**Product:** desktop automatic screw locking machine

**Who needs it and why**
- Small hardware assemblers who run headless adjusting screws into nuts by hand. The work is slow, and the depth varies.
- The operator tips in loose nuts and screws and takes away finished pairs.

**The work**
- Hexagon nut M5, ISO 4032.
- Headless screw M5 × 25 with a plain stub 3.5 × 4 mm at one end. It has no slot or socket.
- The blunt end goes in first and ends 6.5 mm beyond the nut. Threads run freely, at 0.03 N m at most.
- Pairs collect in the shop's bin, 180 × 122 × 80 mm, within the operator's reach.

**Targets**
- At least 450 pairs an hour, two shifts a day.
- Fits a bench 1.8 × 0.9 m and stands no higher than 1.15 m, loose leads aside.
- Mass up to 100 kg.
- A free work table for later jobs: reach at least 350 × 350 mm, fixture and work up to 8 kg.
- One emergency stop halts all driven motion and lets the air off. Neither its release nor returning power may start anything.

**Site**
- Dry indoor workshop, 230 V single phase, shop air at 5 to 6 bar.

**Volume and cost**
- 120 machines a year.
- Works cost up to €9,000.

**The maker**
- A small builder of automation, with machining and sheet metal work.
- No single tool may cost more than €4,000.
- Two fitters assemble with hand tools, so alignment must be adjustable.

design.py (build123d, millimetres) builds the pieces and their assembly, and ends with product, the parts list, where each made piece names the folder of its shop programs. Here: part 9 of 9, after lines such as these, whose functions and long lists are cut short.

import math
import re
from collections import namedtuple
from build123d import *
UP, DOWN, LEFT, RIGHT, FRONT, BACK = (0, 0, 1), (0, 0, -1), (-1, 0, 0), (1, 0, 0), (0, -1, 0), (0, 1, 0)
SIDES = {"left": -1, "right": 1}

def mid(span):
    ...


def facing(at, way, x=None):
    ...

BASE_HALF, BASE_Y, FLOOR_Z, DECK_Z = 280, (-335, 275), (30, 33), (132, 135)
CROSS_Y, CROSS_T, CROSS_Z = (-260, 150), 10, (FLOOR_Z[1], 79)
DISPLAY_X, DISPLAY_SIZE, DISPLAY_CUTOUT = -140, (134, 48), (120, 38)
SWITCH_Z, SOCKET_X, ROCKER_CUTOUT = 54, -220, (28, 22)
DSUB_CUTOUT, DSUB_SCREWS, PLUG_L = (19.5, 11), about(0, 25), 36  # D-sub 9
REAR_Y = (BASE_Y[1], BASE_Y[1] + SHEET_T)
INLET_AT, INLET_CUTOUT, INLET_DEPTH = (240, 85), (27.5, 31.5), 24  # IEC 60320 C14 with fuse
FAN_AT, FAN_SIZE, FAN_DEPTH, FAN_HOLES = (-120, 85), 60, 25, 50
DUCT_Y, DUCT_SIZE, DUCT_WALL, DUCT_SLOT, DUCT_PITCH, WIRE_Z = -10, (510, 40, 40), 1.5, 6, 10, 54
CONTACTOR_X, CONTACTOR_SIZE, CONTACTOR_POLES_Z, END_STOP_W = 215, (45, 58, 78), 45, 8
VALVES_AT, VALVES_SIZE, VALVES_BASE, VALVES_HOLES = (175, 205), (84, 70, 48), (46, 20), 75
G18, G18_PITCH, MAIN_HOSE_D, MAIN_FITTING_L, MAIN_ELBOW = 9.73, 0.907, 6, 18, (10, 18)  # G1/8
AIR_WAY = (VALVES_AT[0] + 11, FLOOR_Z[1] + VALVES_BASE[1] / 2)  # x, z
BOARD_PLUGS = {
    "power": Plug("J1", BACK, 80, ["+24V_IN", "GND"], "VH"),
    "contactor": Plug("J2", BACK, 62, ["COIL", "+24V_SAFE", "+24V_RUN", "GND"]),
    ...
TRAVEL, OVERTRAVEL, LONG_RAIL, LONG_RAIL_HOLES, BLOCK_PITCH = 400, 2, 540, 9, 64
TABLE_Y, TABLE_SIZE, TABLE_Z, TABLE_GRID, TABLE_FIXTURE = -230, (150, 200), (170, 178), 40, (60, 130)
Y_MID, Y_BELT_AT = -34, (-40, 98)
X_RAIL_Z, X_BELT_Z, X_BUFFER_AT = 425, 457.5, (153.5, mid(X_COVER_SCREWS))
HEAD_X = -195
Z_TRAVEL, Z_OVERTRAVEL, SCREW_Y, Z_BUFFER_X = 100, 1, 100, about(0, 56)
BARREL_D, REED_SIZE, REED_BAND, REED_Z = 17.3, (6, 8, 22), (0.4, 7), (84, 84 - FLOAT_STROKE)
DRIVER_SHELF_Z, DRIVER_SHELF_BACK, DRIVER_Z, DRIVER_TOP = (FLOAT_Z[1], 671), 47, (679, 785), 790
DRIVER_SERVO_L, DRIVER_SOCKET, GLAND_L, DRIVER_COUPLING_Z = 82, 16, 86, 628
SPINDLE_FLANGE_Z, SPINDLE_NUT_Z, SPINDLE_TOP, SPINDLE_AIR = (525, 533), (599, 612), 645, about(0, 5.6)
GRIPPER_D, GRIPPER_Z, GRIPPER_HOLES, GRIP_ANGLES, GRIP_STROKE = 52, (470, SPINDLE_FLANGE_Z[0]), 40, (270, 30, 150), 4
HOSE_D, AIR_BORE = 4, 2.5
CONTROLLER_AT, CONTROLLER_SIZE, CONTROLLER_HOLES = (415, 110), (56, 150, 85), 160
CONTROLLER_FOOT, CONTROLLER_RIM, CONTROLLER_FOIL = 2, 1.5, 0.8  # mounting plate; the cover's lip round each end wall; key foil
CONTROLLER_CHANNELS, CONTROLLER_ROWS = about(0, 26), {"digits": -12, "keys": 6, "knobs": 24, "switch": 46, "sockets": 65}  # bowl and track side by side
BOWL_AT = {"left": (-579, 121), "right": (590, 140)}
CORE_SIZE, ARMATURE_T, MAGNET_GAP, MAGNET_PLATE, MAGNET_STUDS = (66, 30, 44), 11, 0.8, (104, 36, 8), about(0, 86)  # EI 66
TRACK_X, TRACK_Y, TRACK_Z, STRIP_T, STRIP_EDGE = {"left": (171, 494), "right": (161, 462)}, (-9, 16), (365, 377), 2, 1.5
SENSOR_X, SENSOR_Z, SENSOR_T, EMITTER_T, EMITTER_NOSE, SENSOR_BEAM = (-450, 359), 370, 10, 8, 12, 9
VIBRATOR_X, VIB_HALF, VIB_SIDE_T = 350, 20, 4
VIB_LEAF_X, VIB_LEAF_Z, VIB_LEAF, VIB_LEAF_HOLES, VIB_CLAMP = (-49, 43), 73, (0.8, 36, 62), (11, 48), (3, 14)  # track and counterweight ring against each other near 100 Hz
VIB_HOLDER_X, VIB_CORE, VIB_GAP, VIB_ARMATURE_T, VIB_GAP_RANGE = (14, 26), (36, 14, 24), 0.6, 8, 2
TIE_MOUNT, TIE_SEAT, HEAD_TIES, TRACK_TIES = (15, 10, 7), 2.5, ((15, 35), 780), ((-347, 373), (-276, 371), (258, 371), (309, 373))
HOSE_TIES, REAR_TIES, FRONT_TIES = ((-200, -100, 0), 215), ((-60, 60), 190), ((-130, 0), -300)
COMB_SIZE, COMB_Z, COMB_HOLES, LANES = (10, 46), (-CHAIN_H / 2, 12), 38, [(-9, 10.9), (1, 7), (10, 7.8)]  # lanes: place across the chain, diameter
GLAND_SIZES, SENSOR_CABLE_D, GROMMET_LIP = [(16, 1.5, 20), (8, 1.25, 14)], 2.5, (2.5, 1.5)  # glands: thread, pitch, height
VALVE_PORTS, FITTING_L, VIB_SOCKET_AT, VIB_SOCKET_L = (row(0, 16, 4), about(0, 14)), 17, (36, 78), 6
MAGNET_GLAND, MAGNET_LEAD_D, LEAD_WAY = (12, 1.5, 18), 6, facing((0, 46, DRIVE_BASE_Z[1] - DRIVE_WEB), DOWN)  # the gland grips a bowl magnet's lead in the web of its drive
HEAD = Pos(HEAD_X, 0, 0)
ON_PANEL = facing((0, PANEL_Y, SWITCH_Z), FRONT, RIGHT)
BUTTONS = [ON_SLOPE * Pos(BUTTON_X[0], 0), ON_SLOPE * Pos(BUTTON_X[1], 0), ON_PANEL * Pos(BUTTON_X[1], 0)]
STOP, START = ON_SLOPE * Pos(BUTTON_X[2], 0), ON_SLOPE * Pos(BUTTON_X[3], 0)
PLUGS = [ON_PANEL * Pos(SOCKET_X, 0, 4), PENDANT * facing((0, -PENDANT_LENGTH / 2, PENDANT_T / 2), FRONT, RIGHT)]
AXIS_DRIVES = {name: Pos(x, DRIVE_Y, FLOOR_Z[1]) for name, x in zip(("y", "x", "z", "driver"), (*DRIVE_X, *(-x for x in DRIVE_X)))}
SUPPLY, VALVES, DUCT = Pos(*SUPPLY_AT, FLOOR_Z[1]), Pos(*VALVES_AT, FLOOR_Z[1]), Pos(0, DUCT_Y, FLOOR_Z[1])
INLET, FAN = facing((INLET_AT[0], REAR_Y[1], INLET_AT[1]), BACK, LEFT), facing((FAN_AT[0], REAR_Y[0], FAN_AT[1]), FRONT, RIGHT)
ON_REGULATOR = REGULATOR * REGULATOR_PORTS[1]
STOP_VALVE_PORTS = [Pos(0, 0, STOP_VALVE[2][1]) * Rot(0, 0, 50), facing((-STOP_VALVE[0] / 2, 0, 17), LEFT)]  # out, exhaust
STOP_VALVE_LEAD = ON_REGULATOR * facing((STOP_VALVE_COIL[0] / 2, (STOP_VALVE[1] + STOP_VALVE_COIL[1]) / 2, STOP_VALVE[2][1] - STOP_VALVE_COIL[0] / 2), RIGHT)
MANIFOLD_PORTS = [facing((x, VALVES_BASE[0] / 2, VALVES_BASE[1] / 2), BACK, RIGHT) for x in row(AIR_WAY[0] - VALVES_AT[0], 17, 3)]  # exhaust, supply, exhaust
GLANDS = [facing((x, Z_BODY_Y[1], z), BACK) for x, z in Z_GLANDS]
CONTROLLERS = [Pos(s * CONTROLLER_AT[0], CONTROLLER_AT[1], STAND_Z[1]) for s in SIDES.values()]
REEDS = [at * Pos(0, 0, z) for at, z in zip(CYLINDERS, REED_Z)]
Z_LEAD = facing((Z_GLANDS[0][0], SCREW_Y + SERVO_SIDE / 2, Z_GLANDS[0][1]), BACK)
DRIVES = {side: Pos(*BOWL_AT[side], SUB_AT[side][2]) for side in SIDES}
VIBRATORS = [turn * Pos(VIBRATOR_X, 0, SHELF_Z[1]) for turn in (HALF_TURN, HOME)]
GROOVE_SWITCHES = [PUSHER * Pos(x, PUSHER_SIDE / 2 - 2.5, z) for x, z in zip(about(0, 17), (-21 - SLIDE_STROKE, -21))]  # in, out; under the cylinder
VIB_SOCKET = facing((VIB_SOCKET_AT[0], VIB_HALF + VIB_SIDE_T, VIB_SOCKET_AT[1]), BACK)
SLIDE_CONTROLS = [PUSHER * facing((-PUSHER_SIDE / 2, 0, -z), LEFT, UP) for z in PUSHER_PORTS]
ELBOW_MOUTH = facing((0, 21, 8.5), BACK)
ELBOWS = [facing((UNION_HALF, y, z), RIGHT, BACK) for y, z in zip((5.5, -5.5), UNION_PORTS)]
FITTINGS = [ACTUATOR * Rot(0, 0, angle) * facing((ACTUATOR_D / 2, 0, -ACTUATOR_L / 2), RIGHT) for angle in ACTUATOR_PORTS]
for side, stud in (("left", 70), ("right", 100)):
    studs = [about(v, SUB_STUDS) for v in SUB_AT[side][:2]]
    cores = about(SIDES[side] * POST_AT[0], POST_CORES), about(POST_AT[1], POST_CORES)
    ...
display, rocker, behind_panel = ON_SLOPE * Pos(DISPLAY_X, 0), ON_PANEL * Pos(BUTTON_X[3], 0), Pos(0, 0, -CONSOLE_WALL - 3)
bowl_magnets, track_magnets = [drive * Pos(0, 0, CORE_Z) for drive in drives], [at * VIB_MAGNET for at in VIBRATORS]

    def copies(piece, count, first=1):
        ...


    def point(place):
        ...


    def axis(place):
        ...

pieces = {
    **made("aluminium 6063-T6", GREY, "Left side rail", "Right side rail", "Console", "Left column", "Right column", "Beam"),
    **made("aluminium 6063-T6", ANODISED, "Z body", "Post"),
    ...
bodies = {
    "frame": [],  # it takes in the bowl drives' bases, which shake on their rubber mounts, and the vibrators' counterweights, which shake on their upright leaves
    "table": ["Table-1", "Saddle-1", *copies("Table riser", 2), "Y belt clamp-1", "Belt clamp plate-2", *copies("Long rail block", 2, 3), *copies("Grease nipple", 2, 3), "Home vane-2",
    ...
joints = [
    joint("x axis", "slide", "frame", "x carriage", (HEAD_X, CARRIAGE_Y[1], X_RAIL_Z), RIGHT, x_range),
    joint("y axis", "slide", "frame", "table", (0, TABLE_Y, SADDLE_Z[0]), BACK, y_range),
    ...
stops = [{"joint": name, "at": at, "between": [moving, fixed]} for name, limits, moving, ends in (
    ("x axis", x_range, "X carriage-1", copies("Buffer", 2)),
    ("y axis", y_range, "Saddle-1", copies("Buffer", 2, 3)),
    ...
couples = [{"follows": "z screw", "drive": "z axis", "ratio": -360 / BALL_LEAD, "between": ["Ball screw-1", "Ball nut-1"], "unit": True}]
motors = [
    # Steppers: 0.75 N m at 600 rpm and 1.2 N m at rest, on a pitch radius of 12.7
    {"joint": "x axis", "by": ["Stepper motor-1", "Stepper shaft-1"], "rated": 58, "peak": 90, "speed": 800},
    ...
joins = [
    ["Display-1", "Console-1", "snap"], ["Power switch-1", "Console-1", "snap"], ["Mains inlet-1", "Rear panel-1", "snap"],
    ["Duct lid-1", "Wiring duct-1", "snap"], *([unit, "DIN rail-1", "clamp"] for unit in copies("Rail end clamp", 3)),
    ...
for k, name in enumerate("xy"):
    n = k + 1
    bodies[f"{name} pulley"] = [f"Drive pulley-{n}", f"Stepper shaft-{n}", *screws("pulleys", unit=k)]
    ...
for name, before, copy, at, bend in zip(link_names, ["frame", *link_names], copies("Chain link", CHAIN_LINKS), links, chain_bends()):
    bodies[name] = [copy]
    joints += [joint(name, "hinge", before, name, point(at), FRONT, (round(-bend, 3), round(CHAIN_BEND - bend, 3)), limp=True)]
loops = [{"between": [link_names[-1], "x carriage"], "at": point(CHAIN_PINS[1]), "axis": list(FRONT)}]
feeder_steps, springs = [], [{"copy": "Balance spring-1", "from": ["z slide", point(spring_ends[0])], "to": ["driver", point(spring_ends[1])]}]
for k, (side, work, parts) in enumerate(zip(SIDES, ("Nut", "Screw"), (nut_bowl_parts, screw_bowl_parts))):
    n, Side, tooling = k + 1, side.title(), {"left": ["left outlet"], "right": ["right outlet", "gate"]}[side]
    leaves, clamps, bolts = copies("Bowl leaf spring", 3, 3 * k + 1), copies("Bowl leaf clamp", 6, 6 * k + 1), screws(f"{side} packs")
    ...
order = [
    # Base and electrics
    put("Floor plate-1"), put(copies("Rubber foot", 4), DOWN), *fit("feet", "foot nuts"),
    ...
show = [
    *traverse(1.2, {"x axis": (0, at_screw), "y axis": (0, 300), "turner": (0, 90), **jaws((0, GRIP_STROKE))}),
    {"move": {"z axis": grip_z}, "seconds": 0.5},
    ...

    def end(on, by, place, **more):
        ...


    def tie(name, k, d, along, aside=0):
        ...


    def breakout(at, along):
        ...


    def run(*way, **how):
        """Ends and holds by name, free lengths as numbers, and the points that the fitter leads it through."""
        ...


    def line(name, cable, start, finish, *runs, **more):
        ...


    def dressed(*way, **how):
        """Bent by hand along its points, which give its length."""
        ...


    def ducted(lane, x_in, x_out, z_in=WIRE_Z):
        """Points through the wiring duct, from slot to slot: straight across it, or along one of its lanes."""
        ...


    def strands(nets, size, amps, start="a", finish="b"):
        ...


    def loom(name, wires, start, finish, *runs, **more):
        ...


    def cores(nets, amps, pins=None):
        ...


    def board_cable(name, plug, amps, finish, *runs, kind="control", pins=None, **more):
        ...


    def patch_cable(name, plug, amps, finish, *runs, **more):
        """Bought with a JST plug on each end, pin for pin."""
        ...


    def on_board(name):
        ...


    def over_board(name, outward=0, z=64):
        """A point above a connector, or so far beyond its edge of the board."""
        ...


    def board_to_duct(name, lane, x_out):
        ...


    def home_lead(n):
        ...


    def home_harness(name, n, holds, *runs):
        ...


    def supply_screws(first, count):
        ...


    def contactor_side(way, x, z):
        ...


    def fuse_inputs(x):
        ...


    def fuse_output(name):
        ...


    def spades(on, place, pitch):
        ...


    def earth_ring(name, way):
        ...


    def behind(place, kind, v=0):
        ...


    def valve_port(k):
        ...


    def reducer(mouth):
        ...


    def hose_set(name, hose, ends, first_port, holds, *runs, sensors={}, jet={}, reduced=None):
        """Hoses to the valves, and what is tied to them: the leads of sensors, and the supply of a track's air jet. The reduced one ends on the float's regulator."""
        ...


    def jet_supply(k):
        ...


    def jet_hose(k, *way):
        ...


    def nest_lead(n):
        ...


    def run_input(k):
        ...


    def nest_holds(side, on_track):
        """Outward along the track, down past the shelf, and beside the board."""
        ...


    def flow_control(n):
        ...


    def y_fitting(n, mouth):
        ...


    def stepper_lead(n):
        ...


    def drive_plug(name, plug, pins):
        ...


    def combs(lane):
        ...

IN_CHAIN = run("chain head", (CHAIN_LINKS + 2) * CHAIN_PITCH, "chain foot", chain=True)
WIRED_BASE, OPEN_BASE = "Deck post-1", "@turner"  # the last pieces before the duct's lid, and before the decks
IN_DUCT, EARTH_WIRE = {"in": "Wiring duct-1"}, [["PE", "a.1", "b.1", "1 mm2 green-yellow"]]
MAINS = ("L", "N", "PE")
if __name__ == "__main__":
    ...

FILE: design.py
    CLEAR_HOSE, BLACK_HOSE = ({"kind": f"{colour} PU hose", "d": HOSE_D} for colour in ("clear", "black"))
    STEPPER_LEAD, MAGNET_LEAD, SENSOR_LEAD = {"kind": "stepper motor cable", "d": 5, "amps": 2.8}, {"kind": "three-core mains cable", "d": MAGNET_LEAD_D, "amps": 0.6}, {"kind": "flex sensor cable", "d": 2.5, "amps": 0.03}
    FEEDER_LEADS = {"left": (200, 166, 39, 350, 340, 290), "right": (200, 211, 39, 480, 455, 295)}  # free lengths: mains, bowl, inside the vibrator, track, emitter, receiver
    HOSE_BUNDLE, Z_CABLE, DRIVER_CABLE = (d for _, d in LANES)
    CONSOLE_BUNDLE = 9.8
    CONSOLE_WAY = (FRONT_TIES[1], FLOOR_Z[1] + TIE_MOUNT[2] + CONSOLE_BUNDLE / 2)
    switches = {**{key: (f"Push button-{k + 1}", behind(BUTTONS[k], "button"), 2 * k + 1, 2) for k, key in enumerate(("reset", "pause", "feed"))},
                "stop": ("Emergency stop-1", behind(STOP, "stop"), 7, 4), "start": ("Start button-1", behind(START, "button"), 11, 4)}  # copy, where its lead leaves, first pin on the board, pins

    # Supplies
    #   230 V, 1.8 A: mains inlet with fuse 5 A and filter > both poles of the power switch > power supply
    #   Earth, all by wire: inlet > stud in the floor plate > rear panel, bridge, stud in the console > power supply
    #   Earth of each deck: floor plate > a stud of its own > wire > stud in the deck
    #   230 V, 0.6 A each: the two feeder controllers, on their own leads from the switched box under the bench that also feeds the mains inlet > bowl magnet and track magnet, each with its earth core; the queue sensor stops the bowl
    #   Earth: each feeder controller > stud in its stand plate
    #   24 V, 1.4 A: power supply (18.8 A) > fuse 2 A > controller board > display, pendant, fan, sensors, lamp, valves, contactor coil
    #   24 V, 13 A: power supply > two poles of the stop contactor > a fuse for each drive: 4 A steppers, 8 A servos
    #   24 V, 0.3 A: controller board > emergency stop > reset button, or the stop contactor's own auxiliary contact > its coil. So it latches: the emergency stop or a loss of power drops it, and only reset brings it back
    #   24 V, 0.15 A: that auxiliary contact > stop valve (J23), run inputs of both feeder controllers (J21, J22) > a transistor for the air, one for the feeders
    #     So the emergency stop halts drives, bowls and tracks and lets the air off. Its release does nothing, and reset only powers the drives, which stay disabled:
    #     air, feeders and axes wait for the start button. The four working valves keep their coils, so none starts a stroke
    #   Air, 5 bar: dump valve > filter regulator > stop valve > valve manifold > float cylinders, gripper (through union and spindle), slide cylinder, vane actuator
    #   Air, while the stop valve is open: supply passage of the manifold > a throttle on each shelf > the jet on its track
    # Loads and inputs
    #   Y and X steppers: stepper drives 1 and 2, step, direction and enable from J6 and J5; the X cable runs in the right column
    #   Z motor, driver motor: servo drives 1 and 2, from J7 and J8, through left column and drag chain; the Z brake shuts when its drive is dead
    #   Emergency stop: one contact ahead of the contactor's coil and auxiliary contact, one on an input (J14). Buttons and start lamp: J14. Valves: J4. Fan: J3
    #   Home sensors X, Y, Z: J9, J16, J10. Reed switches of the float: J11, J12. Pendant and display, RS232: J13, J15
    #   Nut in its nest: J17. Slide in and out: J18, J19. Screw in the turner: J20. Turner up, without which Z stays at its top: J24. These leads follow the hoses under the base
    harnesses = [
        line("Pendant cable", {"kind": "serial cable", "d": 6.5, "amps": 0.3},
             *(end(on, "D-sub 9", at * Pos(0, 0, PLUG_L), drawn=plug) for on, at, plug in zip(("Pendant socket-1", "Pendant-1"), PLUGS, copies("Pendant plug", 2))),
             run("a", 1480, (-215, -470, 46), (-217, -506, 20), (-215, -550, 5), (-205, -602, 4), (-180, -626, 4), (-156, -604, 4), (-151, -548, 4), (-153, -490, 4), (-168, -428, 4),
                 (-176, -381, 4), (-158, -326, 4), (-80, -307, 4), (1, -336, 4), (49, -383, 4), (61, -419, 4), (40, -443, 4), (-3, -433, 4), (-49, -387, 4), (-76, -350, 4),
                 (-106, -344, 7), (-127, -362, 12), (-128, -388, 12), (-104, -407, 11), (-49, -402, 4), (20, -409, 4), (81, -419, 7), (111, -417, 30), (117, -428, 71),
                 (126, -420, 125), (139, -399, 150), (155, -362, 152), "b")),
        line("X motor cable", STEPPER_LEAD, stepper_lead(1), drive_plug("x", "motor", 4),
             dressed("a", (300, 212, X_BELT_Z), (300, 208, 94), (262, 204, 94), (232, 180, 94), (185, 178, 88.5), "bar", (185, 110, 88.5), (205, 54.5, 100), "b"),
             holds={"bar": tie("cross", 0, STEPPER_LEAD["d"], FRONT)}, after=OPEN_BASE),
        line("Y motor cable", STEPPER_LEAD, stepper_lead(2), drive_plug("y", "motor", 4), dressed("a", (96, 140, Y_BELT_AT[1]), (85, 54.5, Y_BELT_AT[1]), "b"), after=OPEN_BASE),
        line("Z motor cable", {"kind": "servo hybrid robot cable", "d": Z_CABLE, "amps": 6}, end("Z motor-1", "lead", HEAD * Z_LEAD), drive_plug("z", "motor", 10),
             run("a", 30, "gland", 185, (-208, 185, 750), (-212, 202, 715), (-185, 206, 680), "chain head"), IN_CHAIN,
             run("chain foot", 715, (-245, 210, 486), (-285, 210, 450), (-292, 208, 380), (-300, 204, 150), (-278, 206, 100), (-200, 200, 100), (-120, 192, 92), "bar",
                 126, (-86, 82, 110), "b"),
             holds={"gland": {"by": "Motor gland-1", "at": point(HEAD * GLANDS[0] * Pos(0, 0, 10)), "along": list(BACK)}, **combs(1), "bar": tie("cross", 1, Z_CABLE, FRONT)}, after=OPEN_BASE),
        line("Driver cable", {"kind": "servo hybrid robot cable", "d": DRIVER_CABLE, "amps": 6}, end("Driver motor-1", "lead", HEAD * Pos(0, 0, DRIVER_Z[0] + DRIVER_SERVO_L)), drive_plug("driver", "motor", 8),
             run("a", 72, "gland", 478, (-192, 3, 915), (-184, 25, 965), (-172, 76, 992), (-162, 128, 965), (-160, 150, 900), "head",
                 300, (-151, 152, 735), (-152, 154, 680), (-170, 168, 630), (-205, 200, 632), (-185, 215, 668), "chain head"), IN_CHAIN,
             run("chain foot", 625, (-245, 218, 486), (-285, 217, 450), (-297, 215, 380), (-302, 208, 150), (-278, 202, 88), (-215, 190, 88), "bar", 129, (-197, 84, 109), "b"),
             holds={"gland": {"by": "Driver gland-1", "at": [HEAD_X, 0, DRIVER_TOP + GLAND_L / 2], "along": list(UP)}, "head": tie("head", 1, DRIVER_CABLE, DOWN), **combs(2),
                    "bar": tie("cross", 2, DRIVER_CABLE, FRONT)}, after=OPEN_BASE),
        line("Main air hose", {"kind": "blue PU hose", "d": MAIN_HOSE_D}, end("Main air elbow-1", "fitting", ON_REGULATOR * STOP_VALVE_PORTS[0] * facing((0, MAIN_ELBOW[1], MAIN_ELBOW[0]), BACK)),
             end("Main air fitting-1", "fitting", VALVES * MANIFOLD_PORTS[1] * Pos(0, 0, MAIN_FITTING_L)), run("a", 126, (208, 325, 60), (192, 311, 44), (AIR_WAY[0], REAR_Y[1], AIR_WAY[1]), "b")),
        line("Float regulator hose", CLEAR_HOSE, reducer(1), valve_port(1), run("a", 150, (140, 257, 56), (148, 257, 92), (150, 236, 116), "b"), after=OPEN_BASE),
        line("Left float down hose", CLEAR_HOSE, flow_control(2), y_fitting(1, 1), run("a", 124, (-239, 36, 888), (-218, 28, 922), "b")),
        line("Right float down hose", CLEAR_HOSE, flow_control(4), y_fitting(1, 2), run("a", 136, (-149, 35, 888), (-170, 25, 916), (-190, 38, 940), "b")),
        line("Left float up hose", CLEAR_HOSE, flow_control(1), y_fitting(2, 1), run("a", 204, (-234, 58, 820), (-208, 68, 890), "b")),

        line("Right float up hose", CLEAR_HOSE, flow_control(3), y_fitting(2, 2), run("a", 196, (-156, 54, 830), (-170, 58, 900), "b")),
        hose_set("Head hoses", CLEAR_HOSE,
                 {"up": y_fitting(2, 0), "down": y_fitting(1, 0), **{key: end(f"Push-in elbow-{k + 1}", "fitting", HEAD * ELBOWS[k] * ELBOW_MOUTH) for k, key in enumerate(("open", "shut"))}}, 0,
                 {"crown": breakout((-176, 115, 1018), (0, 1, -0.2)), "nape": breakout((-180, 152.5, 815), DOWN), "head": tie("head", 0, HOSE_BUNDLE, DOWN), "neck": breakout((-160, 196.5, 673), RIGHT), **combs(0),
                  "base": breakout((-252, 215, 82), (0.8, 0, -0.6)), **{f"floor {k}": tie("hose", k, HOSE_BUNDLE, RIGHT) for k in range(3)}, "fork": breakout((100, 215, 48), RIGHT),
                  **{f"wall {k}": tie("left wall", k, 2 * SENSOR_CABLE_D, FRONT, -2) for k in (1, 0)}, "fan out": breakout((-258, -70, 105), FRONT),
                  "gland": {"by": "Lead gland-1", "at": point(HEAD * GLANDS[1] * Pos(0, 0, 7)), "along": list(BACK)}},
                 run("down", 72, (-178, 80, 1020), "crown"), run("up", 64, (-174, 88, 1012), "crown"),
                 run("open", 528, (-151, 20, 665), (-151, 22, 785), (-160, 26, 860), (-160, 28, 960), (-166, 70, 1016), "crown"),
                 run("shut", 520, (-151, 12, 665), (-151, 15, 785), (-163, 22, 860), (-165, 24, 960), (-170, 68, 1020), "crown"),
                 run("float up", 230, (-203, 50, 870), (-196, 100, 905), (-186, 145, 865), "nape"), run("float down", 250, (-188, 48, 860), (-192, 100, 895), (-185, 145, 860), "nape"),
                 run("z home", 100, (-235, 122, 667), (-234, 114, 688), "gland", 120, (-225, 185, 690), "neck"),
                 run("crown", 235, (-178, 162, 970), (-180, 158, 880), "nape", 36, "head", 170, (-185, 154, 720), (-200, 175, 676), "neck", 27, "chain head", cover="ties"), IN_CHAIN,
                 run("chain foot", 530, (-245, 204, 486), (-288, 203, 450), (-297, 194, 380), (-298, 208, 150), (-278, 214, 94), "base", 69, "floor 0", 102, "floor 1", 102, "floor 2", 105, "fork", cover="sleeve"),
                 *(run("fork", length, (122, 198 + 14 * (k % 2), 85), (138 + 8 * (k // 2), 198 + 14 * (k % 2), 106 + 8 * (k // 2)), f"{key} valve")
                   for k, key, length in ((0, "up", 112), (2, "open", 135), (3, "shut", 130))),
                 run("floor 2", 86, (35, 235, 44), "down valve"),
                 run("base", 185, (-222, 208, 70), (-222, 190, 100), (-252, 168, 116), "wall 1", 141, "wall 0", 54, "fan out", cover="sleeve"),
                 *(run("fan out", length, over_board(key, z=80), f"{key} plug") for key, length in (("z home", 90), ("float up", 100), ("float down", 115))),
                 reduced="down", sensors={"z home": home_lead(3), **{key: end(f"Reed switch-{k + 1}", "lead", REEDS[k] * Pos(-(BARREL_D + REED_SIZE[0]) / 2, 0, REED_SIZE[2] / 2)) for k, key in enumerate(("float up", "float down"))}}),
        hose_set("Slide hoses", CLEAR_HOSE, {key: end(f"Slide flow control-{k + 1}", "fitting", SLIDE_CONTROLS[k] * ELBOW_MOUTH) for k, key in enumerate(("in", "out"))}, 4,
                 {"pair": breakout((-262, -10, 305), (-0.6, 0.8, 0)), "bench": breakout((-225, 95, 6), (0.97, 0.24, 0)), "fork": breakout((240, 199, 65), UP), **nest_holds("left", 1)},
                 run("in", 125, (-195, -52, 305), "pair"), run("out", 155, (-190, -98, 305), (-228, -62, 305), "pair"),
                 run("slide in", 165, (-160, -86, 316), (-200, -76, 313), (-236, -46, 311), "pair"), run("slide out", 165, (-145, -68, 316), (-200, -64, 313), (-234, -40, 311), "pair"),
                 run("nut nest", 234, (-103, 12, 373), (-109, 46, 370), (-135, 56, 367), (-185, 52, 369), (-235, 26, 373), "track 0", 71.5, "track 1", 180, (-372, 34, 358), (-350, 46, 325), (-303, 45, 295), "shelf"),
                 run("pair", 105, (-292, 38, 292), "shelf", 315, (-297, 52, 150), (-297, 60, 40), (-262, 84, 6), "bench", cover="ties"),
                 run("bench", 535, (0, 150, 5), (195, 195, 5), (238, 199, 28), "fork", cover="sleeve"),  # what lies on the bench is sleeved
                 run("fork", 115, (215, 198, 112), "in valve"), run("fork", 125, (215, 208, 118), "out valve"),
                 run("bench", 365, (-140, 100, 4), (-45, 50, 4), (-14, -20, 4), (-14, -52, 30), "floor", cover="sleeve"),
                 *(run("floor", length, (-16, over_board(key)[1] - 8, 55), (-32, over_board(key)[1] - 8, 74), over_board(key, z=72), f"{key} plug") for key, length in (("slide out", 112), ("slide in", 122), ("nut nest", 134))),
                 run("left feeder", 205, (-325, 76, 108), (-304, 84, 70), (-292, 90, 22), "bench"), run("floor", 95, (-18, -116, 54), (-32, -112, 74), over_board("left feeder", z=72), "left feeder plug"),
                 run("jet", 410, (-430, -36, 170), (-412, -22, 100), (-384, 12, 70), (-360, 44, 69), (-320, 56, 68), (-294, 68, 34), "bench"), run("fork", 110, (228, 191, 92), (210, 191, 80), "jet port"),
                 jet=jet_supply(0), sensors={"nut nest": nest_lead(1), "left feeder": run_input(0), **{key: end(f"Slide switch-{k + 1}", "lead", GROOVE_SWITCHES[k] * facing((0, 3, 8), BACK)) for k, key in enumerate(("slide in", "slide out"))}}),
        hose_set("Turner hoses", BLACK_HOSE, {key: end(f"Push-in fitting-{k + 1}", "fitting", FITTINGS[k] * Pos(0, 0, FITTING_L)) for k, key in enumerate(("up", "down"))}, 6,
                 {"pair": breakout((240, 25, 335), (0.8, 0.4, -0.4)), "bench": breakout((270, 80, 6), LEFT), "fork": breakout((243, 211, 65), UP), **nest_holds("right", 2)},
                 run("up", 125, (195, -30, 360), (212, -12, 342), "pair"), run("down", 110, (195, -20, 338), "pair"),
                 run("turner up", 180, (130, 70, 374), (165, 72, 374), (205, 50, 376), (232, 29, 375), "track 0"),
                 run("screw nest", 152, (144, 50, 374), (175, 56, 374), (205, 42, 373), (232, 26, 373), "track 0", 52, "track 1", 150, (333, 34, 360), (318, 45, 325), "shelf"),
                 run("pair", 115, (288, 44, 300), "shelf", 285, (300, 70, 170), (302, 110, 100), (300, 90, 35), "bench", cover="ties"),
                 run("bench", 195, (246, 100, 5), (243, 160, 5), (243, 208, 26), "fork", cover="sleeve"),
                 run("fork", 85, (222, 200, 102), "up valve"), run("fork", 90, (222, 214, 104), "down valve"),
                 run("bench", 395, (150, 75, 3), (30, 45, 3), (-8, -20, 3), (-8, -52, 30), "floor", cover="sleeve"),
                 run("floor", 110, (-10, -122, 56), (-28, -122, 75), over_board("screw nest", z=72), "screw nest plug"),
                 run("floor", 185, (-7, -140, 54), (-22, -180, 72), over_board("turner up", z=74), "turner up plug"),
                 run("right feeder", 175, (330, 80, 108), (310, 86, 72), (306, 84, 28), "bench"), run("floor", 112, (-6, -116, 56), (-20, -100, 74), over_board("right feeder", z=72), "right feeder plug"),
                 run("jet", 305, (408, 38, 192), (372, 50, 140), (316, 68, 80), (300, 76, 34), "bench"), run("fork", 90, (230, 222, 90), (210, 220, 78), "jet port"),
                 jet=jet_supply(1), sensors={"screw nest": nest_lead(2), "turner up": nest_lead(3), "right feeder": run_input(1)}),
        jet_hose(0, 205, (-346, -12, 382), (-378, -38, 374), (-408, -42, 335)),
        jet_hose(1, 215, (302, 8, 385), (321, 27, 382), (355, 40, 364), (392, 40, 358), (414, 36, 330)),

        # Mains and earth
        loom("Mains to switch", strands(("L", "N"), "0.75 mm2 600 V", 1.8), spades("Mains inlet-1", INLET * facing((0, 8, -INLET_DEPTH), DOWN), 14), spades("Power switch-1", behind(rocker, "rocker", 5), 12),
             run("a", 175, (228, 215, 112), (235, 180, 122), "wall 3", cover="sleeve"),
             dressed("wall 3", "wall 2", "wall 1", "wall 0", (260, -322, 118), (240, -325, 59), (220, -340, 59), "b", cover="sleeve"), holds={f"wall {k}": tie("right wall", k, 6, FRONT) for k in range(4)}),
        loom("Mains to supply", strands(("L_ON", "N_ON"), "0.75 mm2 600 V", 1.8), spades("Power switch-1", behind(rocker, "rocker", -5), 12), supply_screws(1, 2),
             dressed("a", (220, -335, 49), (232, -290, 51), (232, -250, 51), (248, -240, 51), (248, -223.25, 51), "b", cover="sleeve")),
        loom("Main earth", EARTH_WIRE, spades("Mains inlet-1", INLET * facing((0, -8, -INLET_DEPTH), DOWN), 14), earth_ring("floor", FRONT), run("a", 85, (236, 222, 62), (226, 228, 44), "b")),
        loom("Rear panel earth", EARTH_WIRE, earth_ring("floor", LEFT), earth_ring("rear panel", DOWN), run("a", 82, (194, 254, 54), (198, 254, 72), "b")),
        loom("Bridge earth", EARTH_WIRE, earth_ring("floor", RIGHT), earth_ring("bridge", FRONT), dressed("a", (260, 256, 37), (260, 166, 37), (260, 166, 84), (260, 132, 84), (273, 132, 94), "b")),
        loom("Console earth", EARTH_WIRE, earth_ring("floor", (1, -1, 0)), earth_ring("console", (0.4, 1, 0)),
             dressed("a", (244, 234, 39), (258, 226, 60), (261.5, 226, 113.5), "wall 3", "wall 2", "wall 1", "wall 0", (263, -322, 113.5), (266, -330, 60), (266, -353.5, 47), "b"),
             holds={f"wall {k}": tie("right wall", k, 3, FRONT, -4.5) for k in range(4)}),
        loom("Supply earth", EARTH_WIRE, earth_ring("console", (-0.4, 1, 0)), supply_screws(3, 1), dressed("a", (243, -351, 46), (238, -290, 56), (236, -250, 58), (258, -240, 56), (258, -209, 51), "b")),
        *(loom(f"{side.title()} deck earth", EARTH_WIRE, earth_ring(f"{side} floor", (s, 0, 0)), earth_ring(f"{side} deck", (s, 0, 0)),
               run("a", 125, (s * 178, 264, 60), (s * 188, 260, 100), "b"), after=f"@{side} deck") for side, s in SIDES.items()),

        # 24 V
        loom("Supply to contactor", strands(["+24V_MAIN"] * 2, "1.5 mm2", 6.5), supply_screws(8, 2), contactor_side(BACK, -10, CONTACTOR_POLES_Z),
             dressed("a", (250, -156.75, 51), (258, -125, 78), (258, -38, 78), (205, -38, 78), "b", cover="ties")),
        loom("Contactor to fuses", strands(["+24V_DRIVES"] * 2, "1.5 mm2", 6.5), contactor_side(FRONT, -10, CONTACTOR_POLES_Z), fuse_inputs(30),
             dressed("a", (205, -140, 78), (160, -140, 92), (160, -108, 92), "b")),
        loom("Supply to fuses", strands(("GND", "GND"), "1.5 mm2", 7.2) + [["+24V_MAIN", "a.3", "b.3", "1.5 mm2 red", 1.4]], supply_screws(5, 3), fuse_inputs(-20),
             dressed("a", (251, -180.5, 51), (251, -180.5, 80), (110, -180.5, 75), (110, -135, 92), (110, -108, 92), "b", cover="ties")),
        loom("Board supply", strands(BOARD_PLUGS["power"].nets, "0.75 mm2", 1.4), on_board("power"), fuse_output("board"),
             dressed("a", *board_to_duct("power", 0, fuse_output("board")["at"][0]), "b", **IN_DUCT)),
        board_cable("Contactor cable", "contactor", 0.4, contactor_side(BACK, 0, WIRE_Z - FLOOR_Z[1]),
             dressed("a", *board_to_duct("contactor", 3, 210), (210, -34, WIRE_Z), (CONTACTOR_X, -44, WIRE_Z), "b", **IN_DUCT)),
        *(loom(f"{name.title()} drive supply", strands(("+24V_DRIVES", "GND"), "0.75 mm2", amps), fuse_output(name), drive_plug(name, "power", 2),
               dressed("a", *ducted(lane, fuse_output(name)["at"][0], drive_plug(name, "power", 2)["at"][0]), "b", **IN_DUCT)) for name, amps, lane in (("driver", 4.5, 1), ("z", 4.5, 2), ("y", 2, 10), ("x", 2, 9))),

        # Signals
        *(board_cable(f"{name.title()} drive signals", name, 0.05, drive_plug(name, "signal", len(nets)),
               dressed("a", *board_to_duct(name, 4 + k, drive_plug(name, "signal", len(nets))["at"][0]), "b", **({} if name == "driver" else IN_DUCT)), kind="twisted pair")
          for k, name in enumerate(AXIS_DRIVES) for nets in [BOARD_PLUGS[name].nets]),
        patch_cable("Valve cable", "valves", 0.4,
             end("Valve manifold-1", "JST XH 5", VALVES * facing((-VALVES_SIZE[0] / 2, REAR_TIES[1] - VALVES_AT[1], 9), LEFT), row=list(BACK)),
             dressed("a", *board_to_duct("valves", 8, 10), (10, 30, WIRE_Z), (10, 65, 42), "aisle", **IN_DUCT), dressed("aisle", (10, 110, 42), (10, 140, 48), (10, 190, 48), (35, 190, 42), "rear", "b"),
             holds={"aisle": tie("aisle", 1, 4, BACK), "rear": tie("rear", 1, 4, RIGHT)}),
        board_cable("Stop valve cable", "stop valve", 0.13, end("Stop valve-1", "lead", STOP_VALVE_LEAD),
             dressed("a", *board_to_duct("stop valve", 12, 20), (20, 30, WIRE_Z), (14, 65, 41.5), "aisle", **IN_DUCT), dressed("aisle", (14, 110, 41.5), (14.5, 140, 48), (14.5, 186, 48), (35, 186, 41.5), "rear"),
             dressed("rear", (85, 186, 41.5), (100, 186, 36), (124, 208, 36), (124, 240, 36), (155, 246, 58), (178, 249, 62), (STOP_VALVE_LEAD.position.X, 260, 62), "b"), holds={"aisle": tie("aisle", 1, 3, BACK, 4), "rear": tie("rear", 1, 3, RIGHT, -4)}),
        patch_cable("Fan cable", "fan", 0.1, end("Fan-1", "JST XA 2", FAN * facing((FAN_SIZE / 2, -18, FAN_DEPTH / 2), RIGHT), row=list(BACK)),
             dressed("a", *board_to_duct("fan", 11, -10), (-10, 30, WIRE_Z), (-10, 65, 41.5), "aisle"), dressed("aisle", (-10, 110, 41.5), (-10, 140, 48), (-10, 190, 48), (-35, 190, 41.5), "rear"),
             run("rear", 125, (-85, 200, 60), (-65, 240, 66), "b"), holds={"aisle": tie("aisle", 0, 3, BACK), "rear": tie("rear", 0, 3, LEFT)}),
        board_cable("Pendant socket cable", "pendant", 0.3, end("Pendant socket-1", "solder", behind(ON_PANEL * Pos(SOCKET_X, 0), "socket"), row=list(RIGHT), pitch=2.8),
             dressed("a", over_board("pendant", z=70), over_board("pendant", 35, 70), (SOCKET_X, -250, SWITCH_Z), "b"), kind="twisted pair", pins=(9, 2, 3, 5)),
        patch_cable("Display cable", "display", 0.1, end("Display-1", "JST XH 4", behind(display, "display"), row=list(RIGHT)),
             dressed("a", over_board("display", z=70), over_board("display", 35, 70), (DISPLAY_X, -250, 58), (DISPLAY_X, -315, 58), point(behind(display, "display") * Pos(0, 0, 30)), "b")),
        {"name": "Console leads", "after": WIRED_BASE,
         "ends": {"a": on_board("console"), **{key: end(copy, "lead", at) for key, (copy, at, _, _) in switches.items()}},
         "holds": {**{f"floor {k}": tie("front", k, CONSOLE_BUNDLE, RIGHT) for k in (0, 1)}, **{f"to {key}": breakout((x, *CONSOLE_WAY), RIGHT) for key, x in zip(list(switches)[:-1], (40, 80, 105, 140))}},
         "runs": [run("a", 215, over_board("console", 28, 88), (-180, CROSS_Y[0], mid(CROSS_Z)), (-168, -292, 48), "floor 0", 131, "floor 1", cover="sleeve"),
                  dressed("floor 1", *(f"to {key}" for key in list(switches)[:-1]), cover="ties"),
                  *(dressed(f"to {source}", (x + 15, *CONSOLE_WAY), point(at * Pos(0, 0, 18)), key)
                    for (key, (_, at, _, _)), source, x in zip(switches.items(), ("reset", "pause", "feed", "stop", "stop"), (40, 80, 105, 140, 175)))],
         "cables": [{"kind": f"{count}x0.14 control cable", "from": key, "to": "a", "cores": cores(BOARD_PLUGS["console"].nets[pin - 1:pin - 1 + count], 0.2, range(pin, pin + count))}
                    for key, (_, _, pin, count) in switches.items()]},
        home_harness("x home", 1, {f"wall {k}": tie("left wall", k, SENSOR_CABLE_D, FRONT, 2.5) for k in (1, 0)},
                     dressed("x home", (-289, 181, 476), (-289, 180, 460), (-287, 198.5, 450), (-287, 198.5, 150), (-290, 198.5, 101), (-256, 198.5, 101), (-256, 175, 120.5), (-261.75, 145, 120.5),
                             "wall 1", "wall 0", (-261.75, -45, 120.5), over_board("x home", z=100), "x home plug")),
        home_harness("y home", 2, {"bed": tie("bed", 0, SENSOR_CABLE_D, BACK)},
                     dressed("y home", (-33, -285, 112), (-28.25, -250, 103), "bed", (-28.25, -195, 103), (-85, -195, 103), (-85, -168, 103), over_board("y home", z=90), "y home plug")),
    ]
    for k, (side, s) in enumerate(SIDES.items()):
        n, Side, box, vibrator = k + 1, side.title(), f"Feeder controller-{k + 1}", VIBRATORS[k]
        (w, d, h), (x, y), lengths = CONTROLLER_SIZE, BOWL_AT[side], FEEDER_LEADS[side]
        sockets = [end(box, "M8 3", CONTROLLERS[k] * Pos(s * u, CONTROLLER_ROWS["sockets"], h + 2)) for u in CONTROLLER_CHANNELS]
        track_outlet = {"left": facing((-w / 2, -55, 60), LEFT), "right": facing((14, d / 2 - CONTROLLER_RIM, 55), BACK)}[side]
        harnesses += [
            line(f"{Side} feeder mains lead", MAGNET_LEAD, end(box, "lead", CONTROLLERS[k] * facing((0, d / 2 - CONTROLLER_RIM, 25), BACK)), {"by": "open", "at": [s * 400, 340, 4], "out": list(FRONT)}, run("a", lengths[0], "b")),
            loom(f"{Side} stand earth", EARTH_WIRE, end(box, "spade 6.3", CONTROLLERS[k] * facing((-s * w / 2, -15, 14), (-s, 0, 0)), row=list(BACK)), earth_ring(f"{side} stand", FRONT),
                 run("a", 68, (s * 355, 108, 78), "b"), after=OPEN_BASE),
            line(f"{Side} bowl magnet lead", MAGNET_LEAD, end(f"Bowl magnet coil-{n}", "lead", bowl_magnets[k] * facing((0, CORE_SIZE[1] / 2 + CORE_SIZE[0] / 6 - 0.5, 16), BACK)),
                 end(box, "M12 4", CONTROLLERS[k] * facing((s * w / 2, 23, 16), (s, 0, 0)), fitted_in_place=True),
                 run("a", 90, point(DRIVES[side] * LEAD_WAY * Pos(0, 0, -40)), "gland", lengths[1], (x - s * 30, y + 30, 84), "b"),
                 holds={"gland": {"by": f"Magnet gland-{n}", "at": point(DRIVES[side] * LEAD_WAY * Pos(0, 0, 5)), "along": list(DOWN)}}, after=f"@{side} drive"),
            {"name": f"{Side} track magnet wires", "after": f"Vibrator socket-{n}",
             "ends": {"coil": end(f"Track magnet coil-{n}", "lead", vibrator * facing((VIB_HOLDER_X[0] - VIB_CORE[0] / 6, 0, VIB_LEAF_Z + 10), RIGHT)),
                      "socket": end(f"Vibrator socket-{n}", "solder", vibrator * VIB_SOCKET * facing((0, 0, -VIB_SIDE_T), DOWN))},
             "runs": [run("coil", lengths[2], "socket")], "wires": strands(MAINS, "AWG22 600 V", 0.2, "coil", "socket")},
            line(f"{Side} track magnet lead", MAGNET_LEAD, end(f"Vibrator socket-{n}", "M12 4", vibrator * VIB_SOCKET * Pos(0, 0, VIB_SOCKET_L), exit=list(DOWN)),
                 end(box, "lead", CONTROLLERS[k] * track_outlet),
                 run("a", lengths[3], *{"left": ((-400, -48, 250), (-426, -46, 184), (-466, -26, 140), (-488, 24, 126)), "right": ((384, 70, 250), (345, 130, 190), (334, 185, 108), (362, 230, 94), (415, 228, 118))}[side], "b")),
            line(f"{Side} emitter lead", SENSOR_LEAD, end(f"Queue emitter-{n}", "lead", facing((SENSOR_X[k] + SENSOR_BEAM, TRACK_Y[0] - EMITTER_T - EMITTER_NOSE, SENSOR_Z), FRONT)), sockets[1],
                 run("a", lengths[4], *{"left": ((-452, -40, 345), (-440, -24, 318), (-432, 20, 275), (-430, 120, 255)), "right": ((376, -44, 350), (384, -42, 297), (382, -42, 246), (398, -25, 195), (412, 40, 190), (426, 135, 235))}[side], "b")),
            line(f"{Side} receiver lead", SENSOR_LEAD, end(f"Queue sensor-{n}", "lead", facing((SENSOR_X[k] + SENSOR_BEAM, TRACK_Y[1] + SENSOR_T, SENSOR_Z), BACK)), sockets[0],
                 run("a", lengths[5], *{"left": ((-438, 48, 362), (-426, 54, 320)), "right": ((376, 52, 370), (408, 62, 345))}[side], (s * 404, 150, 270), "b"))]

    product = {
        "name": "desktop automatic screw locking machine with two vibrating bowls",
        "yearly": 120,
        "pieces": pieces,
        "bodies": bodies,
        "joins": joins,
        "joints": joints,
        "stops": stops,
        "couples": couples,
        "loops": loops,
        "springs": springs,
        "drives": motors,
        "tools": [{"on": "Table-1", "at": [0, TABLE_Y, TABLE_Z[1]], "payload_kg": 10}, {"on": "Gripper-1", "at": [HEAD_X, 0, GRIPPER_Z[0]], "payload_kg": 2}],
        "carries": [{"on": ["Table-1"], "newtons": 100}],
        "harnesses": harnesses,
        "order": order,
        "show": show,
        "tolerances": {"together": [["Left side rail", "Left column"], ["Right side rail", "Right column"], *(["Z body", piece] for piece in ("X carriage", "Z bearing block", "Z motor plate"))]},
        "spec": {
            "grams": 86000,
            "size": [1470, None, 1000],
            "volts": 230,
            "watts": 600,
            "flows": [{"of": "air", "bar": 6, "in": point(HEAD * port * Pos(0, 0, -5)), "out": point(HEAD * Pos(x, 0, SPINDLE_FLANGE_Z[0] + 2)), "bore": 1.5} for port, x in zip(ELBOWS, SPINDLE_AIR)],
            "work": [{"drive": f"{name} pulley", "by": "motor", "out": f"{name} axis", "travel": TRAVEL, "newtons": 50, "rated": 750} for name in "xy"]
                    + [{"drive": "z screw", "by": "motor", "out": "z axis", "travel": Z_TRAVEL, "newtons": 150, "rated": 320}],
            "loads": [{"on": "Table-1", "newtons": 100, "way": list(DOWN), "at": [0, TABLE_Y, TABLE_Z[1]]}, {"joint": "spindle", "newton_metres": 0.95}, {"in": "Union body-1", "bar": 6}],
            "mates": [["Y motor bracket-1", "NEMA 23 mount"], ["Beam-1", "NEMA 23 mount"], ["Z motor plate-1", "servo 40 input"], ["Driver foot-1", "servo 40 input"],
                      ["Y bed-1", "rail bed 15"], ["Beam-1", "rail bed 15"], ["Saddle-1", "square block 15 table"], ["X carriage-1", "square block 15 table"],
                      ["Z bearing block-1", "housing seat 7000"], ["Union body-1", "housing seat 6001"], ["Spindle-1", "shaft seat 6001"], ["Console-1", "16 hole", point(STOP), axis(STOP)], ["Post-1", "slot B8"]],
        },
    }
